**Kick-off: operator panel control board**

Our coordinate measuring machines need a control board for the operator's console. It reads the keys and speed knob, lights the lamps, drives the display and talks to the machine's controller. We need 500 a year, at no more than €300 each, built and tested.

**Room.** The board mounts upright on a 1.5 mm sheet in a bay 430 mm wide and 250 mm high. A gusset fills the bay's upper left corner, 75 mm wide and 40 mm high. There is 65 mm of depth in front of the sheet and 10 mm behind. We punch 4 mm holes in the sheet wherever you want them. Mass: 0.8 kg at most. The M4 earth stud is just above the bay, near its middle; only the earth lead may leave the bay.

**Connections.**
- Panel: two 34-way ribbon plugs to IEC 60603-13 at the lower edge, centres 66 ±2 mm apart.
- Supply, serial line and stop circuit: one polarised 2 x 5 socket, 2.54 mm pitch.
- Display: 1 x 20 socket, 2.54 mm pitch. The glass has no memory or font and needs constant refreshing.
- Stop button: two contacts, which must stay hard-wired in the machine's safety chain.
- Serial line: RS-422, 9,600 baud within 1%.

**Power and surroundings.** 24 V DC ±15%, 35 W at most. Air in the closed console reaches 40 °C. The console travels by road; allow 10 g.

**Software.** Existing 8086 code, about 25 KB, is carried over.

**Service.** One technician exchanges the board from the front within 10 minutes. Program, font and any moving part must be replaceable without soldering. Other repairs are done with an ordinary soldering iron.

**Maker.** An electronics assembler with a small metal shop. There is no money for moulds or dies, and its soldering line takes parts on one face only.

The designer's answer:

**What the bay and the 35 W allow**

The carried-over code settles the processor family. An 8086 has a 16-bit bus and needs its program in two memories side by side. An 8088 runs the same code over eight bits, so one 27C256 of 32 KB holds the 25 KB. A 6845 display controller refreshes the glass, a second 27C256 holds the font, and an 8251A handles the serial line. A 14.7456 MHz crystal divides by 96 to 16 times 9,600 baud exactly.

Around these I count some 80 small logic chips. I estimate 2.5 A at 5 V as a rule and 4 A at most. A linear regulator would draw that 4 A from the inlet too: 24 V x 4 A = 96 W, against 35 W allowed. The board therefore gets a switching supply, and I expect 28 W at the inlet.

Repair with an ordinary iron calls for leaded parts, and those take area. A plain rectangle under the gusset, 5 mm clear all round, would be 420 x 200 mm, or 840 cm². It would fill the bay's width and leave no room for fingers. I take 389 x 228 mm with the upper left corner cut away by 72 x 30 mm. That gives 865 cm² and leaves about 20 mm at each side for hands. With the lower edge 5 mm above the bay's floor, the cut clears the gusset by 7 mm.

The board is 1.6 mm FR4 with two copper sides. Four layers would carry every signal, but at a higher price per board. I keep two and run ten signals as white AWG30 wires in the lanes between the chips, tacked with 21 dots of glue. That is hand labour, 5,000 wires a year, and I accept it for now.

**Holding a thin board that gets pushed**

Screws and spacers would hold the board, but each is one more thing to undo in a 10-minute exchange. Six bought nylon posts snap into 4 mm holes in both board and sheet, and the front wings can be squeezed by hand. At 10 g the 0.6 kg board pulls with 0.6 x 98 = 59 N, about 10 N a post. I estimate that a post holds 100 N, still to be tested.

The posts set the board 6.4 mm off the sheet. The fan bracket's screws end 4.4 mm behind the board, which leaves 2.0 mm.

A ribbon plug goes in with up to 50 N. Take the board as a beam of its full width over the 246 mm between the two middle posts, with E = 20 GPa. It would bend 50 x 246³ / (48 x 20,000 x 78) = 10 mm, more than the gap. Seven stick-on rests, 8 mm across and 6.4 mm high, therefore carry the push into the sheet. Two are near the ribbon headers and five behind sockets.

The processor, display controller, serial controller, work RAM and both EPROMs sit in sockets with turned contacts. A fifth 28-pin socket stays empty. The three programmed logic arrays are soldered, as they hold neither program nor font.

**Making 5 V from 24 V**

A flyback converter would save the choke, but its output current arrives in pulses. At 4 A and 35% duty the diode would carry 4 / 0.65 = 6.2 A on average while it conducts, and the output capacitor would have to smooth that. I choose a forward converter at about 50 kHz. The 49 µH choke holds the ripple to 5.7 V x 13 µs / 49 µH = 1.5 A.

Transformer and choke use bought RM10 cores and formers, so no tool is needed. The transformer has 14 primary turns, with a second wire beside them to reset the core, and 10 secondary turns. At 20.4 V the duty rises to 0.35 x 24 / 20.4 = 41%, under the controller's 47%. The core's centre post is 10.7 mm across, or 90 mm². At 27.6 V and full duty the flux is 27.6 x 9.4 µs / (14 x 90 mm²) = 0.21 T; hot power ferrite saturates above some 0.3 T.

The primary carries 2.3 A in one 0.71 mm wire, or 5.8 A/mm². The choke carries 5.3 A in two 0.8 mm wires, or 5.3 A/mm². Both figures are at 24 V and the upper end of the current limit's tolerance, and I want to keep under 6. At 20.4 V the primary carries 5.3 x 10/14 x √0.41 = 2.4 A, or 6.1 A/mm². That misses, so the limit's upper end must come down or the wire must be thicker.

**Getting the heat out**

The switching transistor loses about 1.5 W. It lies on a four-fin sink, 50.4 x 26.5 x 15 mm, with some 4,000 mm² in the air. In still air at 10 W/m²K it warms by 1.5 / (10 x 0.004) = 38 K. The fins stand vertical on the mounted board. A stock 6063 profile, sawn and drilled, needs no die.

The two rectifiers share 4 A x 0.55 V = 2.2 W. They stand on their leads, each in a small bent channel of 5052 sheet, and one screw clamps the pair back to back. Channels 19 mm long would together expose about 1,700 mm². In still air that means 2.2 / (10 x 0.0017) = 130 K, too much on top of 40 °C. I make them 39.5 mm long, with seven slots in each side to let air through, and they end 42 mm in front of the board. They expose about 3,700 mm², and the rise is 2.2 / (10 x 0.0037) = 59 K. With about 5 K more inside the rectifiers and across the mica, these reach 40 + 59 + 5 = 104 °C, against the 150 °C that they stand.

The larger channels help the rectifiers but not the coils and capacitors packed around them. I add a 40 mm fan that blows along the board at the supply. If its stream gives 25 W/m²K there, the rectifiers' rise drops to about 24 K.

The fan stands on a bent bracket of 1.5 mm S355, held by two M3 screws, and has its own plug. All three power parts sit on mica pads with shoulder bushes, so the sinks are insulated from the tabs. The sheet parts are laser-cut and bent, which suits 500 a year without dies.

**Order of building**

The soldered arrays, sockets, headers and capacitors go in first, all from the front. The white wires follow while the lanes are still open. The coils are wound, closed with glued cores and clips, and soldered in. The large sink, pad and transistor are screwed down before the transistor is soldered, so its joints carry no strain from the screw. The rectifier stack is screwed together and then soldered in. Next come the fan on its bracket, its plug, the posts and rests, and the earth lead. The 5 V is checked before any socketed chip goes in.

**Check against the brief**

- Bay and gusset: met, 389 x 228 mm with the corner cut; only the earth lead leaves the bay.
- Depth: met, about 57 mm in front of the sheet over the fan's leads, and 7.7 mm behind it at the posts.
- Sheet and holes: met, 1.5 mm and 4 mm.
- Mass: met by estimate, 0.6 kg.
- Ribbon headers: met, 66.04 mm apart. The supply and display headers match their sockets.
- Earth: met, with an M4 ring. It is a functional earth, not a protective one, and its lead has no clamp on the board. One must be added beside the pad, or a tug loads the soldered joint.
- Stop contacts: hard-wired through the board's copper; the safety chain is to be tested on the machine.
- Serial line: the rate is exact by division; RS-422 is to be tested.
- 24 V ±15%: met on duty and flux by calculation; the converter is to be tested. The input capacitor misses: at 4 A the primary's pulses give it 4 x 10/14 x √(0.35 x 0.65) = 1.4 A of ripple, and it is rated 0.3 A. Capacitors that carry this must be chosen first.
- 35 W: 28 W expected, to be tested.
- 40 °C air: to be tested at full load, with the fan running and with it stopped. The rectifiers sit at the edge of the fan's stream, partly behind the transformer. If it stops, they reach 104 °C by calculation, and more where the coils warm the air around them; the 46 K left up to 150 °C must cover that. No sum covers the coils and capacitors without the fan.
- 10 g: to be tested, for the posts and the tall parts.
- Code: met, 32 KB for about 25 KB.
- Program, font and fan without soldering: met. The fan bracket's nuts are behind the board, so the board must come out first.
- Ordinary iron: met, all soldered parts are leaded.
- Exchange in 10 minutes from the front: to be tested. The old posts stay in the sheet, so the new board's own posts must come off first.
- No moulds or dies, parts soldered on one face: met.
- 500 a year: the processes suit it; the white wires are the heaviest hand work.
- €300: not costed; parts, hand work and testing must be priced before release. Two copper sides, bought cores, stock profile and bent sheet serve it.

Two more electrical points stay open. At the lower end of its tolerance the current limit may act at 4.1 A, barely over the 4 A load, which is itself an estimate. The load must be measured and the limit's tolerance narrowed. A 100 ohm tie also joins the inlet's 0 V to the logic ground as the serial line's reference, so the supply is not fully isolated; the buyer has yet to be asked whether the console needs it to be.

design.py (build123d, millimetres) builds the pieces and their assembly, and ends with product, the parts list, where each made piece names the folder of its shop programs. Its other words: bodies: what moves as one, the first standing still; joins: how the copies of a body hold; joints: a tree, each at 0 in the pose drawn; order: each copy with the way it comes from, and how far; show: about six seconds of the product at work; stands: false if it is held, hung or bolted down; mounted: what a wall, door or bench holds; part_of: the larger machine; in_place: wound, tied or threaded where it sits; yearly: how many are made in a year; spec: the ratings, loads, sizes and flows of such a product; harnesses: wires and cables with their ends, holds and runs, cut to length. Part 1 of 2:

FILE: design.py
"""Operator panel control board of a coordinate measuring machine."""
import math

from build123d import *


# Board. Places are (x, y) on its part side from the lower left corner, in mm or in steps of the grid.
GRID = 1.27
PITCH = 2 * GRID
BOARD_L, BOARD_H, BOARD_T = 389, 228, 1.6
NOTCH_L, NOTCH_H = 72, 30
OUTLINE = [(0, 0), (BOARD_L, 0), (BOARD_L, BOARD_H), (NOTCH_L, BOARD_H), (NOTCH_L, BOARD_H - NOTCH_H), (0, BOARD_H - NOTCH_H)]
CORNER_R = 0.6  # the router's corners
TAIL = BOARD_T + 1.2  # leads end this far under the part side
WIRE_DRILL, CHIP_DRILL, PIN_DRILL, POWER_DRILL, EARTH_DRILL, PAIR_DRILL, M3_CLEAR = 0.5, 0.8, 1.0, 1.1, 1.4, 1.7, 3.4
LABEL_T, BOARD_LABEL = 0.1, (280, 116)

# Snap-in posts
POST_IN_X, POST_IN_Y, POST_HOLE = 7, 6, 4
POSTS = [(POST_IN_X, POST_IN_Y), (BOARD_L - POST_IN_X, POST_IN_Y), (BOARD_L - POST_IN_X, BOARD_H - POST_IN_Y),
         (105, BOARD_H - POST_IN_Y), (65, BOARD_H / 2), (311, BOARD_H / 2)]
POST_TIP, POST_NOSE, POST_BARB, POST_COLLAR_D = 10, 3.4, 5, 5.5
STAND_OFF, POST_FOOT, POST_PLAY, POST_FLATS = 6.4, 7.5, 0.2, 2.6
POST_STEM, WING_T, WING_ROOT, WING_GAP = 1.2, 1, 1.5, 0.4
CONSOLE_T = 1.5  # the sheet behind the board, with holes of POST_HOLE

# Hand-fitted chips (JEDEC dual in-line): pin 1 on the grid
CPU, CRTC, USART = (136, 63), (39, 21), (266, 4)
FONT_ROM, WORK_RAM, PROGRAM_ROM, SPARE_ROM = (7, 102), (7, 44), (7, 29), (7, 14)
VIDEO_PAL, MEMORY_PAL, PORT_PAL = (84, 71), (162, 93), (162, 82)
SOCKETS_40, SOCKETS_28 = [CPU, CRTC], [USART, WORK_RAM, FONT_ROM, PROGRAM_ROM, SPARE_ROM]
PALS = [VIDEO_PAL, MEMORY_PAL, PORT_PAL]
SOCKET_H, SOCKET_GAP, CONTACT_D, CONTACT_FOOT, LEG_D, LEG_T = 4.2, 1.2, 1.8, 1.35, 0.5, 0.25
CHIP_GAP, CHIP_H = 0.5, 3.6
GRIP = 0.03  # a contact is this much tighter than its pin

# Headers with square pins at 2.54, those for the ribbons to IEC 60603-13: their middles on the grid
RIBBONS, SUPPLY_HEADER, FAN_HEADER = [(123, 7), (175, 7)], (69, 156), (38, 152)
PIN_SQUARE = 0.64
RIBBON_L, RIBBON_W, RIBBON_H, RIBBON_WALL, RIBBON_FLOOR, RIBBON_KEY = 50.8, 8.9, 9, 1.2, 2.4, 4.5
SUPPLY_L, SUPPLY_W, SUPPLY_H, SUPPLY_BACK, SUPPLY_WALL, SUPPLY_FLOOR = 15, 8, 7, 2.5, 0.8, 2
TONGUE_W, TONGUE_L, TONGUE_GAP = 9.5, 10, 0.5
CATCH_H, CATCH_LEAD, CATCH_HOLD = 0.4, 30, 55  # its height, and the angles of its two faces
PLUG_H, PLUG_WAY, PLUG_WAY_DEEP = 14, 1.8, 2
RIBBON_PINS = [(16 - 2 * i, y) for i in range(17) for y in (1, -1)]
SUPPLY_PINS = [(2 * i - 4, y) for i in range(5) for y in (-1, 1)]
FAN_PINS = [(-2, 0), (0, 0), (2, 0)]

# Large capacitors and the dropping resistor: middle on the grid; diameter, length, and half the lead spacing on the grid
INPUT_CAP, INPUT_SIZE = (59, 148), (7.5, 21, 14)
OUTPUT_CAP, OUTPUT_SIZE = (155, 148), (16, 25, 3)
MODULE_CAP, MODULE_SIZE = (193, 165), (7, 18, 11)
BIAS_CAP, BIAS_SIZE = (232, 166), (4.5, 13, 10)
DROPPER, DROPPER_SIZE = (84, 158), (6, 14, 8)
SLEEVE_T, WIRE_D = 0.2, 0.8

# RM10 cores (IEC 63093-4)
TRANSFORMER, CHOKE = (112, 162), (136, 153)
CORE_SIDE, CORE_L, CORE_WAIST, CORE_HALF, CORE_MID = 24.2, 27.9, 13.2, 9.3, 10
CORE_ROOM, CORE_BOSS, CORE_WINDOW = 21.7, 10.7, 12.7
SEAT_L, SEAT_W, SEAT_DEEP, CLIP_T = 4, 5, 0.9, 0.4
BEAD_R, BEAD_AT, GROOVE_DEEP, CLIP_SPRING = 0.65, 2, 0.3, 0.5  # a clip's beads latch in grooves and press with 27 N
FORMER_D, FORMER_L, FORMER_TUBE, FORMER_WALL, FLANGE_T = 21, 12.2, 12.5, 0.7, 0.85
FORMER_PINS = [(-6, -8), (-8, -6), (-4, -6), (6, 8), (8, 6)]  # at 2.54; the sixth pin and its hole are left out as a key
RAIL_SIDE, RAIL_AT, LEAD_HOLE = 8, 10.5, 2.8
WRAP_PINS, WRAP_TOP = {-1: FORMER_PINS[:2], 1: FORMER_PINS[3:]}, 7  # the outer pins stand up to take the wires' ends
LEAD_SLOT_AT, LEAD_SLOT_W, LEAD_SLOT_DEEP, RESET_LEAD_L = 7, 6, 1.6, 5  # in the lower flange, from the winding to those pins
PRIMARY_D, SECONDARY_D, CHOKE_D = 17, 20.4, 18  # over the windings
WINDING_L, COIL_MID = FORMER_L - 2 * FLANGE_T, CORE_MID - (CORE_WINDOW - FORMER_L) / 2  # the former lies on the lower half
PRIMARY_PADS, SECONDARY_PADS = [(97, 150), (102, 150)], [(124, 168), (127, 173)]  # for each winding's start and finish

# TO-220 parts, from the hole in the tab
TAB_W, TAB_T, TAB_HOLE, TAB_TOP, CASE_TOP, CASE_END, CASE_T, LEAD_Z = 10, 1.3, 3.7, 2.8, -3.7, -12.6, 4.5, 2.4
LEAD_W, LEAD_T, SHOULDER_W, SHOULDER_L = 0.8, 0.55, 1.4, 3
PAD_W, PAD_L, PAD_T, PAD_TOP = 11.5, 17, 0.2, 3.6
BUSH_D, BUSH_T, BUSH_L = 6, 1, 2.5

# Large sink and its transistor
SWITCH, SWITCH_REACH = (168, 167), 14  # the screw, and from it to the leads' holes, on the grid
SWITCH_PINS = [(x, -SWITCH_REACH) for x in (-2, 0, 2)]
SINK_W, SINK_L, SINK_H, SINK_BASE = 50.4, 26.5, 15, 2.5
FIN_T, FIN_PITCH, FIN_R = 1.9, 6.3, 0.6
SPARE_HOLE_D, SPARE_HOLE_Y = 4.3, 8.5

# Small sinks and their rectifiers
RECTIFIERS, RECTIFIER_HOLE_H = (135, 171), SHOULDER_L - CASE_END  # they stand on their leads' shoulders
RECTIFIER_PINS = [[(3 * s, -2 * s), (3 * s, 2 * s)] for s in (-1, 1)]
SHEET_T = BEND_R = 1.2
CHANNEL_W, CHANNEL_L, CHANNEL_H, CHANNEL_TOP = 19, 39.5, 9.5, 26  # long enough to cool without the fan
SLOTS, SLOT_W = 7, 1.5
SLOT_Y = [CHANNEL_TOP + SLOT_W / 2 - (k + 1) * (CHANNEL_L + SLOT_W) / (SLOTS + 1) for k in range(SLOTS)]
WEB_W = CHANNEL_W - 2 * (SHEET_T + BEND_R) - SHEET_T  # between the slots' ends

# Fan and bracket
FAN_X, FAN_Y, FAN_H = 38.2, 171.7, 24
FAN_S, FAN_T, FAN_P, FAN_HOLE, FAN_FL = 40, 20, 32, 3.5, 3.5
FAN_BORE, FAN_HUB, FAN_BLADES, FAN_ARMS, FAN_ARM = 37.4, 22, 7, 3, 2.5
FAN_BAND, FAN_RIB, FAN_RIB_AT, FAN_BOSS, FAN_LABEL_D = 10, 1.2, 13, 7, 21
FAN_LEAD_D, FAN_NOTCH_W, FAN_NOTCH_L, FAN_NOTCH_DEEP, BAND_D, BAND_L = 1.4, 3, 2, 1, 3.8, 2.5
# The bands on its leads: place, height, and the way that the leads run there, as heading and fall in degrees
LEAD_BANDS = [((48.5, 170), 47, -5, 10), ((66, 176), 40, 35, 25), ((75.5, 191.5), 33, 90, 20), ((59, 196), 27, 200, 15)]
BRACKET_T, BRACKET_R = 1.5, 2.3
OPENING_D, FOOT_L, FOOT_W, FOOT_X, FOOT_PITCH = 35, 13.3, 26, 8.8, 15
FAN_SCREWS = [(FAN_Y + a * FAN_P / 2, FAN_H + b * FAN_P / 2) for a in (-1, 1) for b in (-1, 1)]
FOOT_SCREWS = [(FAN_X + FOOT_X, FAN_Y + s * FOOT_PITCH / 2) for s in (-1, 1)]
HEAD_D, HEAD_H, NUT_AF, NUT_H, WASHER_T = 5.6, 2.4, 5.5, 2.4, 0.5  # M3

# Earth lead with an M4 ring terminal, and its way over the board (x, y, height)
EARTH_PAD, RING_AT, RING_SLANT = (175, 153), (212, 246, 8), -13
RING_D, RING_HOLE, RING_T, RING_NECK, BARREL_D, BARREL_L, RING_SLEEVE_D, RING_SLEEVE_L = 8, 4.3, 0.75, 7, 3.3, 4.8, 5, 13
CRIMP_D, CRIMP_L = 4.2, 5.5
EARTH_WAY = [(228, 194.5, 9), (247, 194.5, 11), (261, 197.5, 11), (271.5, 204, 11), (275.5, 214, 11), (270, 223, 10), (259, 229, 9), (247, 234.5, 8)]

# Modification wires, on the grid: each net's two ends, on a chip's pin or, beside a socket or header, in a hole of its own
WIRES = {"HS": [(41, 35), (190, 60)], "LP": [(192, 66), (146, 59)], "CP": [(196, 66), (142, 59)], "SHIFT": [(278, 56), (194, 60)],
         "FIRST": [(272, 56), (202, 66)], "M": [(250, 100), (198, 66)], "TONE": [(270, 70), (216, 11)], "RXLOW": [(300, 76), (270, 116)],
         "GLASS": [(300, 160), (294, 36)], "TXD": [(268, 143), (256, 130)]}
WIRE_ENDS = {net + end: place for net, places in WIRES.items() for end, place in zip(("_from", "_to"), places)}
WIRE_PADS = [*PRIMARY_PADS, *SECONDARY_PADS, EARTH_PAD, *WIRE_ENDS.values()]  # W1, W2 and so on of the board
# They lie in the lanes between the chips, tacked down by dots of glue: x1 to x11 where they run across, y1 to y10 where they run up
LOW_LANE, MID_LANE, HIGH_LANE, TOP_LANE = 57.5, 68, 98, 128
LEFT_LANE, BUFFER_LANE, TONE_LANE, RIGHT_LANE, RESISTOR_LANE = 38.5, 186, 212, 282, 282.5
WIRE_H, WIRE_HOP = 0.9, 2.6  # the height of a bundle's middle, and of a wire over a resistor's lead
TACKS = {"x1": (45, LOW_LANE), "x2": (86, LOW_LANE), "x3": (133, LOW_LANE), "x4": (154, LOW_LANE), "x5": (180, LOW_LANE), "x6": (200, LOW_LANE),
         "x7": (218, MID_LANE), "x8": (239, MID_LANE), "x9": (261, MID_LANE), "x10": (262, HIGH_LANE), "x11": (262.5, TOP_LANE),
         "y1": (BUFFER_LANE, 63), "y2": (TONE_LANE, 62.5), "y3": (TONE_LANE, 37), "y4": (RIGHT_LANE, 43), "y5": (RIGHT_LANE, 73),
         "y6": (RIGHT_LANE, 83), "y7": (RIGHT_LANE, 93), "y8": (RIGHT_LANE, 113), "y9": (RIGHT_LANE, 124), "y10": (RESISTOR_LANE, 148)}
# Their runs: ends, dots and corners in turn
LEFT_RUNS = [["HS_from", (LEFT_LANE, 37), (LEFT_LANE, LOW_LANE), "x1", "x2", "x3", "x4", "x5", (190, LOW_LANE), "HS_to"],
             ["x4", (148, 58), "LP_to"], ["x4", (144, 58), "CP_to"], ["x5", (BUFFER_LANE, LOW_LANE), "y1"],
             ["y1", (BUFFER_LANE, MID_LANE), (191, MID_LANE), "LP_from"], ["y1", (BUFFER_LANE, 69), (196, 69), "CP_from"]]
RIGHT_RUNS = [["x7", "x8", "x9", (RIGHT_LANE, MID_LANE), "y5", "y6", "y7", "y8", "y9", "y10"],
              ["x7", (203, MID_LANE), "FIRST_to"], ["x7", (198, 69), "M_to"],
              ["x7", (TONE_LANE, MID_LANE), "y2", "y3", (TONE_LANE, 14), (215, 13.5), "TONE_to"],
              ["y2", (TONE_LANE, LOW_LANE), "x6", (194, LOW_LANE), "SHIFT_to"],
              ["x9", (269, MID_LANE), "TONE_from"], ["x9", (272, 66.5), "FIRST_from"], ["x9", (278, 67), "SHIFT_from"],
              ["y5", "y4", (RIGHT_LANE, 38), (293, 38), "GLASS_to"], ["y6", (RIGHT_LANE, 78), (299, 78), "RXLOW_from"],
              ["y7", (RIGHT_LANE, HIGH_LANE), "x10", (251, HIGH_LANE), "M_from"], ["y8", (RIGHT_LANE, 118), (271, 118), "RXLOW_to"],
              ["y10", (RESISTOR_LANE, 161, WIRE_HOP), (288, 161, WIRE_HOP), (296, 160), "GLASS_from"]]
TOP_RUNS = [["TXD_from", (268, 140), (268, TOP_LANE), "x11", (257, TOP_LANE), "TXD_to"]]

UP = (Align.CENTER, Align.CENTER, Align.MIN)
DOWN = (Align.CENTER, Align.CENTER, Align.MAX)


def mm(places, origin=(0, 0)):
    return [((origin[0] + x) * GRID, (origin[1] + y) * GRID) for x, y in places]


def dip_pins(count):
    row = [2 * k for k in range(count // 2)]
    return [(x, 0) for x in row] + [(x, 12 if count > 20 else 6) for x in reversed(row)]


def dip_middle(count):
    return Vector(mm(dip_pins(count))[count // 2]) / 2


def lead_pair(size, upright=False):
    return [(0, s * size[2]) if upright else (s * size[2], 0) for s in (1, -1)]


SCREW_HOLES = FOOT_SCREWS + mm([SWITCH])

# Rests on the solder side, between the leads, lead the push of plugs and chips into the console's sheet
REST_D, RIBBON_RESTS = 8, [(135.5, 12), (186, 12)]
RESTS = mm(RIBBON_RESTS) + [tuple(dip_middle(count) + mm([c])[0])[:2] for count, places in ((40, SOCKETS_40), (28, [USART, WORK_RAM, FONT_ROM])) for c in places]


def make_board():
    """The holes of the machine-inserted parts are in the board's program."""
    chips = [p for count, places in ((40, SOCKETS_40), (28, SOCKETS_28), (20, PALS)) for c in places for p in mm(dip_pins(count), c)]
    parts = [*[(RIBBON_PINS, c) for c in RIBBONS], (SUPPLY_PINS, SUPPLY_HEADER), (FAN_PINS, FAN_HEADER),
             (FORMER_PINS, TRANSFORMER), (FORMER_PINS, CHOKE), (lead_pair(INPUT_SIZE), INPUT_CAP), (lead_pair(OUTPUT_SIZE), OUTPUT_CAP),
             (lead_pair(MODULE_SIZE, True), MODULE_CAP), (lead_pair(BIAS_SIZE, True), BIAS_CAP), (lead_pair(DROPPER_SIZE, True), DROPPER)]
    power = mm(SWITCH_PINS, SWITCH) + mm(sum(RECTIFIER_PINS, []), RECTIFIERS)
    with BuildPart() as board:
        with BuildSketch() as outline:
            Polygon(*OUTLINE, align=None)
            fillet(outline.vertices(), CORNER_R)
            for d, places in ((POST_HOLE, POSTS), (M3_CLEAR, SCREW_HOLES), (CHIP_DRILL, chips), (PIN_DRILL, [p for part in parts for p in mm(*part)]),
                              (POWER_DRILL, power), (PIN_DRILL, mm(PRIMARY_PADS)), (PAIR_DRILL, mm(SECONDARY_PADS)), (EARTH_DRILL, mm([EARTH_PAD]))):
                with Locations(*places):
                    Circle(d / 2, mode=Mode.SUBTRACT)
        extrude(amount=BOARD_T)
    return board.part


def make_post():
    """At each end two wings hang from the tip of a stem: they fold to pass the hole, and then stand on its rim."""
    neck, back = POST_HOLE / 2 - 0.05, -BOARD_T - STAND_OFF
    prong, stem, wing = back - CONSOLE_T - POST_PLAY, POST_STEM / 2, POST_BARB / 2 - WING_T
    with BuildPart() as post:
        with BuildSketch(Plane.XZ) as section:
            Polygon((0, POST_TIP), (0, prong - POST_FOOT), (POST_NOSE / 2, prong - POST_FOOT), (POST_BARB / 2, prong), (neck, prong), (neck, back),
                    (POST_COLLAR_D / 2, back), (POST_COLLAR_D / 2, -BOARD_T), (neck, -BOARD_T), (neck, POST_PLAY), (POST_BARB / 2, POST_PLAY),
                    (POST_NOSE / 2, POST_TIP), align=None)
            fillet([section.vertices().group_by(Axis.Y)[end].sort_by(Axis.X)[-1] for end in (0, -1)], 1.2)
        revolve(axis=Axis.Z)
        for catch, tip, way in ((POST_PLAY, POST_TIP, 1), (prong, prong - POST_FOOT, -1)):  # flats and slots
            free, root = catch - way * WING_GAP, tip - way * WING_ROOT
            with Locations((0, 0, catch)), GridLocations(2 * POST_FLATS, 1, 2, 1):
                Box(POST_FLATS, 2 * POST_COLLAR_D, POST_TIP, align=UP if way > 0 else DOWN, mode=Mode.SUBTRACT)
            with BuildSketch(Plane.YZ):
                Polygon(*[(stem, free), (POST_BARB, free), (POST_BARB, catch), (wing, catch), (stem + WING_GAP, root), (stem, root)][::way], align=None)
                mirror(about=Plane.YZ)
            extrude(amount=POST_BARB, both=True, mode=Mode.SUBTRACT)
    return post.part


def make_rest():
    with BuildPart() as rest:
        Cylinder(REST_D / 2, STAND_OFF, align=DOWN)
        fillet(rest.edges().group_by(Axis.Z)[0], 1)
    return rest.part


def make_large_sink():
    outer = (SINK_W - FIN_T) / 2
    with BuildPart() as sink:
        with BuildSketch(Plane.XZ) as profile:
            Rectangle(SINK_W, SINK_BASE, align=(Align.CENTER, Align.MIN))
            with Locations(*[(s * x, 0) for s in (-1, 1) for x in (outer, outer - FIN_PITCH)]):
                Rectangle(FIN_T, SINK_H, align=(Align.CENTER, Align.MIN))
            fillet(profile.vertices(), FIN_R)
        extrude(amount=SINK_L / 2, both=True)
        Hole(TAB_HOLE / 2)
        with Locations((0, SPARE_HOLE_Y)):
            Hole(SPARE_HOLE_D / 2)
    return sink.part


def make_small_sink():
    with BuildPart() as sink:
        with BuildSketch(Plane.XZ.offset(-CHANNEL_TOP)):
            with Locations((0, CHANNEL_H)):
                RectangleRounded(CHANNEL_W, 2 * CHANNEL_H, BEND_R + SHEET_T)
                RectangleRounded(CHANNEL_W - 2 * SHEET_T, 2 * (CHANNEL_H - SHEET_T), BEND_R, mode=Mode.SUBTRACT)
                Rectangle(CHANNEL_W, CHANNEL_H, align=(Align.CENTER, Align.MIN), mode=Mode.SUBTRACT)
        extrude(amount=CHANNEL_L)
        with Locations(*[(s * (WEB_W + CHANNEL_W) / 2, y) for s in (-1, 1) for y in SLOT_Y]):
            Box(CHANNEL_W, SLOT_W, CHANNEL_H, align=UP, mode=Mode.SUBTRACT)
        Hole(TAB_HOLE / 2)  # takes the bush
    return sink.part


def make_fan_bracket():
    with BuildPart() as bracket:
        with BuildSketch(Plane.XZ) as angle:
            Polygon((0, 0), (FOOT_L, 0), (FOOT_L, BRACKET_T), (BRACKET_T, BRACKET_T), (BRACKET_T, FAN_H), (0, FAN_H), align=None)
            fillet(angle.vertices().sort_by_distance((0, 0, 0))[1], BRACKET_R)
            fillet(angle.vertices().sort_by_distance((0, 0, 0))[0], BRACKET_R + BRACKET_T)
        extrude(amount=FOOT_W / 2, both=True)
        plate = Plane((0, 0, FAN_H), (0, 1, 0), (1, 0, 0))
        with BuildSketch(plate):
            Rectangle(FAN_S, FAN_S)
        extrude(amount=BRACKET_T)
        with BuildSketch(plate):
            Circle(OPENING_D / 2)
            with GridLocations(FAN_P, FAN_P, 2, 2):
                Circle(M3_CLEAR / 2)
        extrude(amount=BRACKET_T, mode=Mode.SUBTRACT)
        with Locations((FOOT_X, -FOOT_PITCH / 2), (FOOT_X, FOOT_PITCH / 2)):
            Hole(M3_CLEAR / 2)
    return bracket.part


def make_winding(inner, outer):
    with BuildPart() as winding:
        Cylinder(outer / 2, WINDING_L)
        Hole(inner / 2)
    return winding.part


def make_primary():
    return make_winding(FORMER_TUBE, PRIMARY_D)


def make_secondary():
    return make_winding(PRIMARY_D, SECONDARY_D)


def make_choke_winding():
    return make_winding(FORMER_TUBE, CHOKE_D)


def make_core_half():
    with BuildPart() as core:
        with BuildSketch():
            Rectangle(CORE_SIDE, CORE_SIDE, rotation=45)
            Rectangle(CORE_L, 2 * CORE_L, mode=Mode.INTERSECT)
            with PolarLocations(CORE_WAIST / 2, 2, start_angle=90):
                Polygon((0, 3), (0, -3), (12, -15), (12, 15), align=None, mode=Mode.SUBTRACT)
        extrude(amount=CORE_HALF)
        with BuildSketch():
            Circle(CORE_ROOM / 2)
            Circle(CORE_BOSS / 2, mode=Mode.SUBTRACT)
        extrude(amount=CORE_WINDOW / 2, mode=Mode.SUBTRACT)
        with Locations((-CORE_L / 2, 0, CORE_HALF), (CORE_L / 2, 0, CORE_HALF)):
            Box(2 * SEAT_L, SEAT_W, SEAT_DEEP, align=DOWN, mode=Mode.SUBTRACT)
        with Locations((0, 0, CORE_HALF - SEAT_DEEP - GROOVE_DEEP + BEAD_R)), GridLocations(CORE_L - 2 * BEAD_AT, 1, 2, 1):
            Cylinder(BEAD_R, SEAT_W, rotation=(90, 0, 0), mode=Mode.SUBTRACT)
    return core.part


def make_core_clip():
    grip, hook, width = 2 * (CORE_HALF - SEAT_DEEP - GROOVE_DEEP + BEAD_R) - CLIP_SPRING, SEAT_L - 0.5, SEAT_W - 0.5
    with BuildPart() as clip:
        with Locations((CORE_L / 2 - hook, 0, 0)):
            Box(hook + CLIP_T, width, grip + 2 * CLIP_T, align=(Align.MIN, Align.CENTER, Align.CENTER))
            Box(2 * hook, SEAT_W, grip, mode=Mode.SUBTRACT)
        with BuildSketch(Plane.XZ), Locations((CORE_L / 2 - BEAD_AT, 0)), GridLocations(1, grip, 1, 2):
            Circle(BEAD_R)
        extrude(amount=width / 2, both=True)
    return clip.part


def make_former():
    with BuildPart() as former:
        with BuildSketch(Plane.XY.offset(-FORMER_L / 2)):
            with PolarLocations(RAIL_AT, 2, start_angle=45):
                RectangleRounded(RAIL_SIDE, RAIL_SIDE, 1.5, rotation=45)
            Rectangle(CORE_WAIST + 0.4, CORE_L, rotation=45, mode=Mode.SUBTRACT)
        extrude(amount=FORMER_L / 2 - COIL_MID)  # pin rails
        with BuildSketch(Plane.XY.offset(-FORMER_L / 2), Plane.XY.offset(WINDING_L / 2)):
            Circle(FORMER_D / 2)
            with PolarLocations(FORMER_D / 2 - 1, 2, start_angle=45):
                RectangleRounded(6, 9, 2.5)
        extrude(amount=FLANGE_T)
        with Locations((0, 0, WINDING_L / 2)), PolarLocations(PRIMARY_D / 2, 2, start_angle=45):
            Cylinder(LEAD_HOLE / 2, FLANGE_T, align=UP, mode=Mode.SUBTRACT)  # the leads' way out
        with Locations((0, 0, -WINDING_L / 2)), PolarLocations(LEAD_SLOT_AT, 2, start_angle=45):
            Box(FORMER_D, LEAD_SLOT_W, LEAD_SLOT_DEEP, align=(Align.MIN, Align.CENTER, Align.MAX), mode=Mode.SUBTRACT)
        Cylinder(FORMER_TUBE / 2, FORMER_L)
        Hole(FORMER_TUBE / 2 - FORMER_WALL)
        with Locations((0, 0, -COIL_MID)):
            with Locations(*mm(FORMER_PINS)):
                Cylinder(WIRE_D / 2, TAIL, align=DOWN)
            with Locations(*mm(WRAP_PINS[-1] + WRAP_PINS[1])):
                Cylinder(WIRE_D / 2, WRAP_TOP, align=UP)
    return former.part


def make_chip(count):
    middle = dip_middle(count)
    with BuildPart() as chip:
        with Locations((middle.X, middle.Y, CHIP_GAP)):
            Box(count * GRID + 0.4, 2 * middle.Y - 1.4, CHIP_H, align=UP)
        chamfer(chip.edges().group_by(Axis.Z)[-1], 0.3)
        with Locations((-GRID, middle.Y, CHIP_GAP + CHIP_H)):
            Hole(1.2, 0.8)  # pin 1 is at this end
        if count == 40:
            with Locations((2 * middle.X - 8 * GRID, middle.Y, CHIP_GAP + CHIP_H), (GRID, 2.5 * GRID, CHIP_GAP + CHIP_H)):
                Hole(1.3, 0.2)  # the mould's dimples
    return chip.part


def make_chip_legs(count):
    shoulder = CHIP_GAP + CHIP_H / 2
    with BuildPart() as legs:
        with Locations(*[Location((x, y, 0), 180 if y else 0) for x, y in mm(dip_pins(count))]):
            Box(1.4, LEG_T, shoulder, align=UP)
            Cylinder(LEG_D / 2, TAIL, align=DOWN)
            with Locations((0, 0, shoulder)):
                Box(1.4, 0.7, LEG_T, align=(Align.CENTER, Align.MIN, Align.MAX))
    return legs.part


def make_socket(count):
    middle = dip_middle(count)
    with BuildPart() as socket:
        with BuildSketch(Plane.XY.offset(SOCKET_GAP)):
            with Locations(middle):
                Rectangle(count * GRID, 2 * middle.Y + PITCH)
                with GridLocations(0.45 * count * GRID, 1, 2, 1):
                    Rectangle(0.32 * count * GRID, 6, mode=Mode.SUBTRACT)
            with Locations(*mm(dip_pins(count))):
                Circle(CONTACT_D / 2, mode=Mode.SUBTRACT)
        extrude(amount=SOCKET_H - SOCKET_GAP - 0.1)
    return socket.part


def make_contacts(count):
    with BuildPart() as contacts:
        with Locations(*mm(dip_pins(count))):
            Cylinder(CONTACT_FOOT / 2, SOCKET_GAP, align=UP)
            Cylinder(LEG_D / 2, TAIL, align=DOWN)
            with Locations((0, 0, SOCKET_H)):
                Cylinder(CONTACT_D / 2, SOCKET_H - SOCKET_GAP, align=DOWN)
                Hole((LEG_D - GRIP) / 2, TAIL + 0.4)
    return contacts.part


def make_label(length, width):
    with BuildPart() as label:
        with BuildSketch():
            RectangleRounded(length, width, 1.2)
        extrude(amount=LABEL_T)
    return label.part


def make_pins(places, height, side=PIN_SQUARE):
    with BuildPart() as pins:
        with Locations((0, 0, -TAIL)), Locations(*mm(places)):
            Box(side, side, TAIL + height, align=UP)
    return pins.part


def make_ribbon_shroud():
    with BuildPart() as shroud:
        Box(RIBBON_L, RIBBON_W, RIBBON_H, align=UP)
        with Locations((0, 0, RIBBON_FLOOR)):
            Box(RIBBON_L - 2 * RIBBON_WALL, RIBBON_W - 2 * RIBBON_WALL, RIBBON_H, align=UP, mode=Mode.SUBTRACT)
            Box(RIBBON_KEY, RIBBON_W, RIBBON_H, align=(Align.CENTER, Align.MIN, Align.MIN), mode=Mode.SUBTRACT)
        with Locations((0, RIBBON_W / 2, 0)), GridLocations(RIBBON_L - 16, 1, 2, 1):
            Box(4, RIBBON_WALL, 2, align=UP, mode=Mode.SUBTRACT)  # washing slots
        add(make_pins(RIBBON_PINS, RIBBON_H), mode=Mode.SUBTRACT)
    return shroud.part


def make_supply_pins():
    with BuildPart() as pins:
        for x, y in mm(SUPPLY_PINS):
            with Locations((x, y - PIN_SQUARE / 2, (SUPPLY_H + PIN_SQUARE) / 2 - y)):
                Box(PIN_SQUARE, SUPPLY_BACK + SUPPLY_W - y, PIN_SQUARE, align=(Align.CENTER, Align.MIN, Align.MAX))
                Box(PIN_SQUARE, PIN_SQUARE, (SUPPLY_H + PIN_SQUARE) / 2 - y + TAIL, align=(Align.CENTER, Align.MIN, Align.MAX))
    return pins.part


def make_supply_shroud():
    """The socket's rib goes in only under the tongue, whose catch then closes behind it."""
    ahead, tip = (Align.CENTER, Align.MIN, Align.MIN), SUPPLY_BACK + TONGUE_L
    lead, hold = (CATCH_H / math.tan(math.radians(a)) for a in (CATCH_LEAD, CATCH_HOLD))
    with BuildPart() as shroud:
        with Locations((0, SUPPLY_BACK, 0)):
            Box(SUPPLY_L, SUPPLY_W, SUPPLY_H, align=ahead)
        with Locations((0, SUPPLY_BACK + SUPPLY_FLOOR, SUPPLY_WALL)):
            Box(SUPPLY_L - 2 * SUPPLY_WALL, SUPPLY_W, SUPPLY_H - 2 * SUPPLY_WALL, align=ahead, mode=Mode.SUBTRACT)
            Box(TONGUE_W + 2 * TONGUE_GAP, SUPPLY_W, SUPPLY_H, align=ahead, mode=Mode.SUBTRACT)  # keyway
        with Locations((0, SUPPLY_BACK, SUPPLY_H)):
            Box(TONGUE_W, TONGUE_L, SUPPLY_WALL, align=ahead)
        with BuildSketch(Plane.YZ), Locations((tip, SUPPLY_H)):
            Polygon((0, 0), (-lead - hold - CATCH_H, 0), (-lead - CATCH_H, -CATCH_H), (-lead, -CATCH_H), align=None)
        extrude(amount=TONGUE_W / 2, both=True)
        add(make_supply_pins(), mode=Mode.SUBTRACT)
    return shroud.part


def make_fan_header():
    with BuildPart() as header:
        Box(3 * PITCH, PITCH, PITCH, align=UP)
        add(make_pins(FAN_PINS, PITCH + 6))
    return header.part


def make_fan_plug():
    with BuildPart() as plug:
        Box(3 * PITCH, PITCH, PLUG_H, align=UP)
        add(make_pins(FAN_PINS, 6.5, PIN_SQUARE - GRIP), mode=Mode.SUBTRACT)
        with Locations((0, 0, PLUG_H)), Locations(*mm(FAN_PINS)):
            Box(PLUG_WAY, PLUG_WAY, PLUG_WAY_DEEP, align=DOWN, mode=Mode.SUBTRACT)  # the wires' ways in
    return plug.part


def make_axial_can(d, length, half):
    with BuildPart() as can:
        with Locations((0, 0, d / 2)):
            Cylinder(d / 2 - SLEEVE_T, length, rotation=(0, 90, 0))
        with BuildLine(Plane.XZ) as lead:
            FilletPolyline((-half * GRID, -TAIL), (-half * GRID, d / 2), (half * GRID, d / 2), (half * GRID, -TAIL), radius=1)
        with BuildSketch(Plane((-half * GRID, 0, -TAIL))):
            Circle(WIRE_D / 2)
        sweep(path=lead.line)
    return can.part


def make_radial_can(d, length, half):
    with BuildPart() as can:
        with Locations((0, 0, SLEEVE_T)):
            Cylinder(d / 2 - SLEEVE_T, length - 2 * SLEEVE_T, align=UP)
            with GridLocations(2 * half * GRID, 1, 2, 1):
                Cylinder(WIRE_D / 2, TAIL + SLEEVE_T, align=DOWN)
    return can.part


def make_can_sleeve(d, length, window):
    with BuildPart() as sleeve:
        Cylinder(d / 2, length)
        fillet(sleeve.edges().filter_by(GeomType.CIRCLE), 1.5 * SLEEVE_T)
        Cylinder(d / 2 - SLEEVE_T, length - 2 * SLEEVE_T, mode=Mode.SUBTRACT)
        Hole(window / 2)
    return sleeve.part


def make_to220_case():
    with BuildPart() as case:
        with Locations((0, CASE_END, TAB_T)):
            Box(TAB_W, CASE_TOP - CASE_END, CASE_T - TAB_T, align=(Align.CENTER, Align.MIN, Align.MIN))
        chamfer(case.edges().group_by(Axis.Z)[-1], 0.3)
    return case.part


def make_to220_metal(leads, reach, drop=0):
    """The tab, and leads that are straight, or bent back by drop at their ends."""
    with BuildPart() as metal:
        with Locations((0, CASE_END)):
            Box(TAB_W, TAB_TOP - CASE_END, TAB_T, align=(Align.CENTER, Align.MIN, Align.MIN))
        Hole(TAB_HOLE / 2)
        with Locations((0, -reach, LEAD_Z)), GridLocations(2 * PITCH / (leads - 1), 1, leads, 1):
            Box(LEAD_W, reach + CASE_END, LEAD_T, align=(Align.CENTER, Align.MIN, Align.CENTER))
            with Locations((0, reach + CASE_END)):
                Box(SHOULDER_W, SHOULDER_L, LEAD_T, align=(Align.CENTER, Align.MAX, Align.CENTER))
            if drop:
                Box(LEAD_W, LEAD_T, drop, align=DOWN)
    return metal.part


def make_pad():
    with BuildPart() as pad:
        with BuildSketch():
            with Locations((0, PAD_TOP - PAD_L / 2)):
                RectangleRounded(PAD_W, PAD_L, 1)
            Circle(TAB_HOLE / 2, mode=Mode.SUBTRACT)
        extrude(amount=PAD_T)
    return pad.part


def make_bush():
    with BuildPart() as bush:
        Cylinder(BUSH_D / 2, BUSH_T, align=UP)
        Cylinder(TAB_HOLE / 2 - 0.05, BUSH_L, align=DOWN)
        Hole(1.55)
    return bush.part


def make_fan_frame():
    with BuildPart() as frame:
        with BuildSketch(Plane.XY, Plane.XY.offset(FAN_T - FAN_FL)):
            RectangleRounded(FAN_S, FAN_S, 2)
        extrude(amount=FAN_FL)
        with BuildSketch():
            Circle(FAN_S / 2 - 0.4)
            for turn in (0, 90):
                Rectangle(FAN_S, FAN_BAND, rotation=turn)
            with Locations((-FAN_RIB_AT, 0), (FAN_RIB_AT, 0)):
                Rectangle(FAN_RIB, FAN_S)
            with GridLocations(FAN_P, FAN_P, 2, 2):
                Circle(FAN_BOSS / 2)
        extrude(amount=FAN_T)
        Hole(FAN_BORE / 2)
        Cylinder(FAN_HUB / 2, FAN_ARM, align=UP)  # the motor's base
        with PolarLocations((FAN_BORE + FAN_HUB) / 4, FAN_ARMS, start_angle=-90):
            Box((FAN_BORE - FAN_HUB) / 2 + 1, 3, FAN_ARM, align=UP)
        with GridLocations(FAN_P, FAN_P, 2, 2):
            Hole(FAN_HOLE / 2)
        with Locations((0, -FAN_S / 2)):
            Box(FAN_NOTCH_W, 2 * FAN_NOTCH_DEEP, FAN_NOTCH_L, align=UP, mode=Mode.SUBTRACT)  # the leads' notch
    return frame.part


def make_fan_rotor():
    low, high, tip = FAN_ARM + 0.4, FAN_T - 0.5, FAN_BORE / 2 - 0.6
    with BuildPart() as blade:
        for r, lean in ((FAN_HUB / 2 - 3, 60), (tip + 1, 45)):
            c, s = math.cos(math.radians(lean)), math.sin(math.radians(lean))
            with BuildSketch(Plane((r, 0, (low + high) / 2), (0, c, s), (1, 0, 0))):
                Rectangle((high - low - 2) / s, 0.8)
        loft()
        Cylinder(tip, high, align=UP, mode=Mode.INTERSECT)
    with BuildPart() as rotor:
        with Locations((0, 0, low)):
            Cylinder(FAN_HUB / 2, high - low, align=UP)
        fillet(rotor.edges().group_by(Axis.Z)[-1], 1)
        with PolarLocations(0, FAN_BLADES):
            add(blade.part)
    return rotor.part


def make_fan_label():
    with BuildPart() as label:
        Cylinder(FAN_LABEL_D / 2, LABEL_T, align=DOWN)
    return label.part


def make_lead_band():
    with BuildPart() as band:
        Cylinder(BAND_D / 2, BAND_L)
        Hole(FAN_LEAD_D)
    return band.part


def make_ring():
    with BuildPart() as ring:
        with BuildSketch():
            Circle(RING_D / 2)
            Rectangle(RING_NECK - 0.2, 2.8, align=(Align.MIN, Align.CENTER))
            Circle(RING_HOLE / 2, mode=Mode.SUBTRACT)
        extrude(amount=RING_T)
        with BuildSketch(Plane((RING_NECK - 0.8, 0, BARREL_D / 2), z_dir=(1, 0, 0))):
            Circle(BARREL_D / 2)
            Circle(BARREL_D / 2 - RING_T, mode=Mode.SUBTRACT)
        extrude(amount=BARREL_L)
    return ring.part


def make_ring_sleeve():
    with BuildPart() as sleeve:
        with BuildSketch() as section, Locations((RING_NECK, 0)):
            Polygon((0, BARREL_D / 2), (RING_SLEEVE_L, BARREL_D / 2), (RING_SLEEVE_L, RING_SLEEVE_D / 2), (CRIMP_L + 1, RING_SLEEVE_D / 2),
                    (CRIMP_L, CRIMP_D / 2), (2, CRIMP_D / 2), (1, RING_SLEEVE_D / 2), (0, RING_SLEEVE_D / 2), align=None)
            fillet(section.vertices().group_by(Axis.Y)[-1], 0.4)
        revolve(axis=Axis.X)
    return Pos(Z=BARREL_D / 2) * sleeve.part


def make_screw(length):
    with BuildPart() as screw:
        Cylinder(HEAD_D / 2, HEAD_H, align=UP)
        fillet(screw.edges().group_by(Axis.Z)[-1], 1.3)
        Cylinder(1.5, length, align=DOWN)
        with Locations((0, 0, HEAD_H)), PolarLocations(0, 2, angular_range=180):
            Box(3, 0.7, 1.4, align=DOWN, mode=Mode.SUBTRACT)
    return screw.part


def make_nut():
    with BuildPart() as nut:
        with BuildSketch():
            RegularPolygon(NUT_AF / 2, 6, major_radius=False)
            Circle(1.5, mode=Mode.SUBTRACT)
        extrude(amount=NUT_H)
    return nut.part


def make_washer():
    with BuildPart() as washer:
        Cylinder(3.5, WASHER_T, align=UP)
        Hole(1.6)
    return washer.part


def at(place, height=0, turn=(0, 0, 0)):
    """A place on the board, which stands on its lower edge with its parts toward -y."""
    return Rot(90, 0, 0) * Location((*place, height), turn)


def on(place, height=0, turn=(0, 0, 0)):
    return at(mm([place])[0], height, turn)


def beside(side, offset):
    """On the rectifiers' screw, facing left (-1) or right (1)."""
    return on(RECTIFIERS, RECTIFIER_HOLE_H) * Plane((side * offset, 0, 0), (0, side, 0), (side, 0, 0)).location

FAN = at((FAN_X, FAN_Y), FAN_H) * Plane((0, 0, 0), (0, -1, 0), (-1, 0, 0)).location
RING = at(RING_AT[:2], RING_AT[2]) * Rot(0, 0, RING_SLANT) * Rot(90, 0, 0)
TAB_H, TAB_OUT = SINK_BASE + PAD_T, SHEET_T + PAD_T
# Each nut sits on a spring washer
SINK_SEATS = [on(SWITCH, TAB_H + TAB_T + BUSH_T), beside(1, TAB_OUT + TAB_T + BUSH_T)]
FAN_SEATS = [at((FAN_X - FAN_T, y), h, (0, -90, 0)) for y, h in FAN_SCREWS]
FOOT_SEATS = [at(p, -BOARD_T - WASHER_T, (180, 0, 0)) for p in FOOT_SCREWS]
BANDS = [at(place, height, (0, 0, heading)) * Rot(0, 90 + fall, 0) for place, height, heading, fall in LEAD_BANDS]

if __name__ == "__main__":
    chip, legs = ({n: make(n) for n in (20, 28, 40)} for make in (make_chip, make_chip_legs))
    socket, contacts = ({n: make(n) for n in (28, 40)} for make in (make_socket, make_contacts))
    post, small_sink, core, clip, former = make_post(), make_small_sink(), make_core_half(), make_core_clip(), make_former()
    case, pad, nut, washer, screw = make_to220_case(), make_pad(), make_nut(), make_washer(), make_screw(12)
    shroud, ribbon_pins = make_ribbon_shroud(), make_pins(RIBBON_PINS, RIBBON_H - 0.6)
    rectifier, bush, label_h = make_to220_metal(2, RECTIFIER_HOLE_H + TAIL), make_bush(), CHIP_GAP + CHIP_H
    assembly = Compound(children=[
        at((0, 0), -BOARD_T) * make_board(),  # Board-1
        at(BOARD_LABEL) * make_label(30, 6.5),  # Board label-1
        *[at(p) * post for p in POSTS],  # Post
        *[at(p, -BOARD_T) * make_rest() for p in RESTS],  # Rest
        *[on(c) * socket[40] for c in SOCKETS_40],  # Long socket
        *[on(c) * contacts[40] for c in SOCKETS_40],  # Long socket metal
        *[on(c) * socket[28] for c in SOCKETS_28],  # Short socket
        *[on(c) * contacts[28] for c in SOCKETS_28],  # Short socket metal
        on(CPU, SOCKET_H) * chip[40],  # Processor-1
        on(CPU, SOCKET_H) * legs[40],  # Processor metal-1
        on(CRTC, SOCKET_H) * chip[40],  # Display controller-1
        on(CRTC, SOCKET_H) * legs[40],  # Display controller metal-1
        on(USART, SOCKET_H) * chip[28],  # Serial controller-1
        on(USART, SOCKET_H) * legs[28],  # Serial controller metal-1
        on(WORK_RAM, SOCKET_H) * chip[28],  # RAM-1
        on(WORK_RAM, SOCKET_H) * legs[28],  # RAM metal-1
        on(FONT_ROM, SOCKET_H) * chip[28],  # Font EPROM-1
        on(FONT_ROM, SOCKET_H) * legs[28],  # Font EPROM metal-1
        on(PROGRAM_ROM, SOCKET_H) * chip[28],  # Program EPROM-1
        on(PROGRAM_ROM, SOCKET_H) * legs[28],  # Program EPROM metal-1
        *[on(c, SOCKET_H + label_h) * Pos(dip_middle(28)) * make_label(25, 12.5) for c in (FONT_ROM, PROGRAM_ROM)],  # EPROM label
        on(VIDEO_PAL) * chip[20],  # Video logic array-1
        on(VIDEO_PAL) * legs[20],  # Video logic array metal-1
        on(MEMORY_PAL) * chip[20],  # Memory logic array-1
        on(MEMORY_PAL) * legs[20],  # Memory logic array metal-1
        on(PORT_PAL) * chip[20],  # Port logic array-1
        on(PORT_PAL) * legs[20],  # Port logic array metal-1
        *[on(c, label_h) * Pos(dip_middle(20) + (1.5, 0)) * make_label(17, 5) for c in PALS],  # Logic label
        *[on(c) * shroud for c in RIBBONS],  # Ribbon header
        *[on(c) * ribbon_pins for c in RIBBONS],  # Ribbon header metal
        on(SUPPLY_HEADER) * make_supply_shroud(),  # Supply header-1
        on(SUPPLY_HEADER) * make_supply_pins(),  # Supply header metal-1
        on(INPUT_CAP, INPUT_SIZE[0] / 2, (0, 90, 0)) * make_can_sleeve(INPUT_SIZE[0], INPUT_SIZE[1] + 2 * SLEEVE_T, 4),  # Input capacitor-1
        on(INPUT_CAP) * make_axial_can(*INPUT_SIZE),  # Input capacitor metal-1
        on(OUTPUT_CAP, OUTPUT_SIZE[1] / 2) * make_can_sleeve(*OUTPUT_SIZE[:2], 11.5),  # Output capacitor-1
        on(OUTPUT_CAP) * make_radial_can(*OUTPUT_SIZE),  # Output capacitor metal-1
        on(MODULE_CAP, 0, (0, 0, 90)) * make_axial_can(*MODULE_SIZE),  # Module capacitor-1
        on(BIAS_CAP, 0, (0, 0, 90)) * make_axial_can(*BIAS_SIZE),  # Bias capacitor-1
        on(DROPPER, 0, (0, 0, 90)) * make_axial_can(*DROPPER_SIZE),  # Dropping resistor-1
        *[on(c, COIL_MID) * former for c in (TRANSFORMER, CHOKE)],  # Coil former
        on(TRANSFORMER, COIL_MID) * make_primary(),  # Primary winding-1
        on(TRANSFORMER, COIL_MID) * make_secondary(),  # Secondary winding-1
        on(CHOKE, COIL_MID) * make_choke_winding(),  # Choke winding-1
        *[on(TRANSFORMER, CORE_MID, turn) * core for turn in ((180, 0, 45), (0, 0, -45))],  # Transformer core
        *[on(CHOKE, CORE_MID, turn) * core for turn in ((180, 0, 45), (0, 0, -45))],  # Choke core
        *[on(c, CORE_MID, (0, 0, a)) * clip for c in (TRANSFORMER, CHOKE) for a in (-45, 135)],  # Core clip
        *[on(c, CORE_MID + CORE_HALF, (0, 0, -45)) * make_label(13, 9) for c in (TRANSFORMER, CHOKE)],  # Core label
        on(SWITCH) * make_large_sink(),  # Large sink-1
        *[place * pad for place in (on(SWITCH, SINK_BASE), beside(-1, SHEET_T), beside(1, SHEET_T))],  # Insulating pad
        on(SWITCH, TAB_H) * case,  # Transistor-1
        on(SWITCH, TAB_H) * make_to220_metal(3, SWITCH_REACH * GRID, LEAD_Z + TAB_H + TAIL),  # Transistor metal-1
        *[place * bush for place in (on(SWITCH, TAB_H + TAB_T), beside(-1, TAB_OUT + TAB_T), beside(1, TAB_OUT + TAB_T))],  # Insulating bush
        *[beside(s, 0) * small_sink for s in (-1, 1)],  # Small sink
        *[beside(s, TAB_OUT) * case for s in (-1, 1)],  # Rectifier
        *[beside(s, TAB_OUT) * rectifier for s in (-1, 1)],  # Rectifier metal
        *[place * screw for place in (on(SWITCH, -BOARD_T, (180, 0, 0)), beside(-1, TAB_OUT + TAB_T + BUSH_T))],  # Sink screw
        *[seat * washer for seat in SINK_SEATS],  # Sink spring washer
        *[seat * Pos(Z=WASHER_T) * nut for seat in SINK_SEATS],  # Sink nut
        at((FAN_X, FAN_Y)) * make_fan_bracket(),  # Fan bracket-1
        FAN * make_fan_frame(),  # Fan frame-1
        FAN * make_fan_rotor(),  # Fan rotor-1
        FAN * make_fan_label(),  # Fan label-1
        *[place * make_lead_band() for place in BANDS],  # Lead band
        *[at((FAN_X + BRACKET_T, y), h, (0, 90, 0)) * make_screw(25) for y, h in FAN_SCREWS],  # Fan screw
        *[seat * washer for seat in FAN_SEATS],  # Fan spring washer
        *[seat * Pos(Z=WASHER_T) * nut for seat in FAN_SEATS],  # Fan nut
        *[at(p, BRACKET_T + WASHER_T) * make_screw(8) for p in FOOT_SCREWS],  # Foot screw
        *[at(p, h) * washer for h in (BRACKET_T, -BOARD_T - WASHER_T) for p in FOOT_SCREWS],  # Foot washer
        *[seat * washer for seat in FOOT_SEATS],  # Foot spring washer
        *[seat * Pos(Z=WASHER_T) * nut for seat in FOOT_SEATS],  # Foot nut
        on(FAN_HEADER) * make_fan_header(),  # Fan header-1
        on(FAN_HEADER, PITCH) * make_fan_plug(),  # Fan plug-1
        RING * make_ring_sleeve(),  # Ring terminal-1
        RING * make_ring(),  # Ring terminal metal-1
    ])

# Bought units of a plastic part and a metal part: what it is, the plastic and its finish, the metal and its finish.
# A unit's separate pins are one piece, and a capacitor's insulated, tinned leads are one with its can
EPOXY, PBT, TINNED = ("epoxy", "#4a4648 plastic"), ("PBT-GF30", "black plastic"), ("copper, tinned", "tin")
BLUE, GILT, CAN, CERAMIC = ("PBT-GF30", "#2f8fe8 plastic"), ("brass", "brass"), ("aluminium", "aluminium"), ("ceramic", "#6b5c62 plastic")
UNITS = {"Long socket": ("DIP-40 socket, turned contacts", PBT, TINNED), "Short socket": ("DIP-28 socket, turned contacts", PBT, TINNED),
         "Processor": ("8088 processor, DIP-40, 5 V", EPOXY, TINNED), "Display controller": ("6845 display controller, DIP-40, 5 V", EPOXY, TINNED),
         "Serial controller": ("8251A serial controller, DIP-28, 5 V", EPOXY, TINNED), "RAM": ("6264 static RAM, DIP-28, 5 V", EPOXY, TINNED),
         "Font EPROM": ("27C256 EPROM, DIP-28, 5 V, programmed with the font", CERAMIC, TINNED),
         "Program EPROM": ("27C256 EPROM, DIP-28, 5 V, programmed with the firmware", CERAMIC, TINNED),
         "Video logic array": ("PAL16R6A, DIP-20, 5 V, programmed to video.pds", EPOXY, TINNED),
         "Memory logic array": ("PAL16L8A, DIP-20, 5 V, programmed to memory.pds", EPOXY, TINNED),
         "Port logic array": ("PAL16L8A, DIP-20, 5 V, programmed to port.pds", EPOXY, TINNED),
         "Ribbon header": ("box header 2 x 17, 2.54", BLUE, GILT), "Supply header": ("angled polarised friction-lock header 2 x 5, 2.54", BLUE, TINNED),
         "Input capacitor": ("axial electrolytic 150 uF 40 V, 0.3 A ripple", ("PVC", "#8a84d8 plastic"), CAN),
         "Output capacitor": ("radial electrolytic 3300 uF 16 V", ("PVC", "#e03a50 plastic"), CAN),
         "Transistor": ("IRF540N MOSFET, TO-220, 100 V", EPOXY, TINNED), "Rectifier": ("MBR745 Schottky diode, TO-220, 45 V 7.5 A", EPOXY, TINNED),
         "Ring terminal": ("insulated ring tongue 4.3 for 0.5 to 1.5 mm2, long red sleeve", ("PVC", "#e8505a plastic"), TINNED)}
FAN_NAME = "axial fan 40 x 40 x 20, 24 V 1.2 W"
FRONT, BACK, LEFT, RIGHT, UPWARD = [0, -1, 0], [0, 1, 0], [-1, 0, 0], [1, 0, 0], [0, 0, 1]
PLUGGED = {"Processor": "Long socket metal-1", "Display controller": "Long socket metal-2", "Serial controller": "Short socket metal-1",
           "RAM": "Short socket metal-2", "Font EPROM": "Short socket metal-3", "Program EPROM": "Short socket metal-4"}
ARRAYS = {"Video logic array": "Logic label-1", "Memory logic array": "Logic label-2", "Port logic array": "Logic label-3"}
LABELLED = {"Font EPROM": "EPROM label-1", "Program EPROM": "EPROM label-2", **ARRAYS}
SOLDERED = {"Long socket metal": 2, "Short socket metal": 5, "Ribbon header metal": 2, "Supply header metal": 1,
            "Input capacitor metal": 1, "Output capacitor metal": 1, "Module capacitor": 1, "Bias capacitor": 1,
            "Dropping resistor": 1, "Fan header": 1}


def bought(name, material, finish, **more):
    return {"bought": name, "material": material, "finish": finish, **more}


def copies(name, count):
    return [f"{name}-{k + 1}" for k in range(count)]


def put(names, way=FRONT, travel=30):
    """A step of assembly; a unit's metal part brings its plastic part along."""
    return {"put": list(dict.fromkeys(n for name in names for n in (name, name.replace(" metal", "")))), "from": way, "travel": travel}


def wound(group, k, windings):
    return [{"group": group, "steps": [{"put": [f"Coil former-{k}"]}, *[{"put": [w], "in_place": "wound"} for w in windings],
                                       put([f"{group} core-1"], BACK), put([f"{group} core-2"]),
                                       put([f"Core clip-{2 * k - 1}"], [1, 0, -1], 10), put([f"Core clip-{2 * k}"], [-1, 0, 1], 10),
                                       put([f"Core label-{k}"])]}, put(["@" + group])]


def fitted(chip):
    """A programmed chip is labelled as it leaves the programmer, before it goes into the board."""
    if chip not in LABELLED:
        return [put([chip + " metal-1"])]
    return [{"group": chip, "steps": [put([chip + " metal-1"]), put([LABELLED[chip]])]}, put(["@" + chip])]


def point(x, y, height):
    """A point or a direction over the board, in the product's frame."""
    return [x, -height, y]


def on_grid(x, y, height=WIRE_H):
    return point(x * GRID, y * GRID, height)


def by_core(core, side, reach, height, across=0):
    """A point in a core's lower left (-1) or upper right (1) opening."""
    return list((on(core, height, (0, 0, 45)) * Pos(side * reach, side * across)).position)


def wire_pad(place, out=FRONT):
    return {"board": "Board-1", "ref": f"W{WIRE_PADS.index(place) + 1}", "by": "solder", "out": out}


def coil_leads(winding, core, side):
    """A winding's own wires, where they leave by the hole in the former's upper flange."""
    return {"on": winding, "by": "lead", "at": by_core(core, side, PRIMARY_D / 2, COIL_MID + WINDING_L / 2), "out": FRONT,
            "row": point(-side, side, 0), "pitch": LEAD_HOLE / 2}


def reset_lead(name, pin, net):
    """It runs under the secondary, in the lower flange's slot, and is wrapped round a pin and soldered"""
    end, way = Vector(point(*mm([pin], TRANSFORMER)[0], COIL_MID - (WINDING_L + LEAD_SLOT_DEEP) / 2)), Vector(point(-1, -1, 0)).normalized()
    return {"name": name, "after": "Primary winding-1",
            "ends": {"coil": {"on": "Primary winding-1", "by": "lead", "at": list(end - way * RESET_LEAD_L), "out": list(way)},
                     "pin": {"on": "Coil former-1", "by": "solder", "at": list(end), "out": list(-way)}},
            "runs": [{"via": ["coil", "pin"], "dressed": True}], "wires": [[net, "coil.1", "pin.1", ENAMELLED, 0.1]]}


def transformer_leads(name, side, pads, nets, strands, amps, runs):
    """A winding's start and finish arch over the flange into holes of their own, once the transformer is soldered in."""
    return {"name": name + " leads", "after": "@Transformer", "runs": runs,
            "ends": {"coil": coil_leads(name + " winding-1", TRANSFORMER, side), "start": wire_pad(pads[0]), "finish": wire_pad(pads[1])},
            "wires": [[nets[0], "coil.1", "start.1", ENAMELLED, amps / strands], [nets[1], "coil.2", "finish.1", ENAMELLED, amps / strands]] * strands}


def choke_leads(name, side, net):
    """Each of the two wires of 0.8 goes in a yellow sleeve to a pin of its own, before the cores go on."""
    a, b = (Vector(point(*place, WRAP_TOP - 1)) for place in mm(WRAP_PINS[side], CHOKE))
    return {"name": name, "after": "Choke winding-1",
            "ends": {"coil": coil_leads("Choke winding-1", CHOKE, side),
                     "pins": {"on": "Coil former-2", "by": "solder", "at": list((a + b) / 2), "out": point(side, side, 2),
                              "row": point(-side, side, 0), "pitch": (a - b).length}},
            "runs": [["coil", 22, by_core(CHOKE, side, 12, 19), by_core(CHOKE, side, 15.5, 14), "pins"]],
            "wires": [[net, f"coil.{k}", f"pins.{k}", "0.5 mm2 yellow PTFE", 2.65] for k in (1, 2)]}


def tacked(name, runs):
    """Solid AWG30, laid on the washed board before the tall parts go on. Each end rises from its pad toward the nearest corner."""
    names = [stop for run in runs for stop in run if isinstance(stop, str)]
    corners = {run[end]: run[near] for run in runs for end, near in ((0, 1), (-1, -2)) if run[end] in WIRE_ENDS}
    return {"name": name, "after": "Fan header-1",
            "ends": {end: wire_pad(WIRE_ENDS[end], list(Vector(on_grid(*corner)) - Vector(on_grid(*WIRE_ENDS[end], 0)))) for end, corner in corners.items()},
            "holds": {dot: {"by": "glue", "on": "Board-1", "at": on_grid(*TACKS[dot]), "along": RIGHT if dot[0] == "x" else UPWARD} for dot in TACKS if dot in names},
            "runs": [{"via": [stop if stop in names else on_grid(*stop) for stop in run], "dressed": True} for run in runs],
            "wires": [[f"{net}>{net}_WIRED", net + "_from.1", net + "_to.1", "AWG30 solid white", 0.01] for net in WIRES if net + "_from" in names]}


ENAMELLED = "0.4 mm2 enamelled orange"  # the transformer's own wire of 0.71
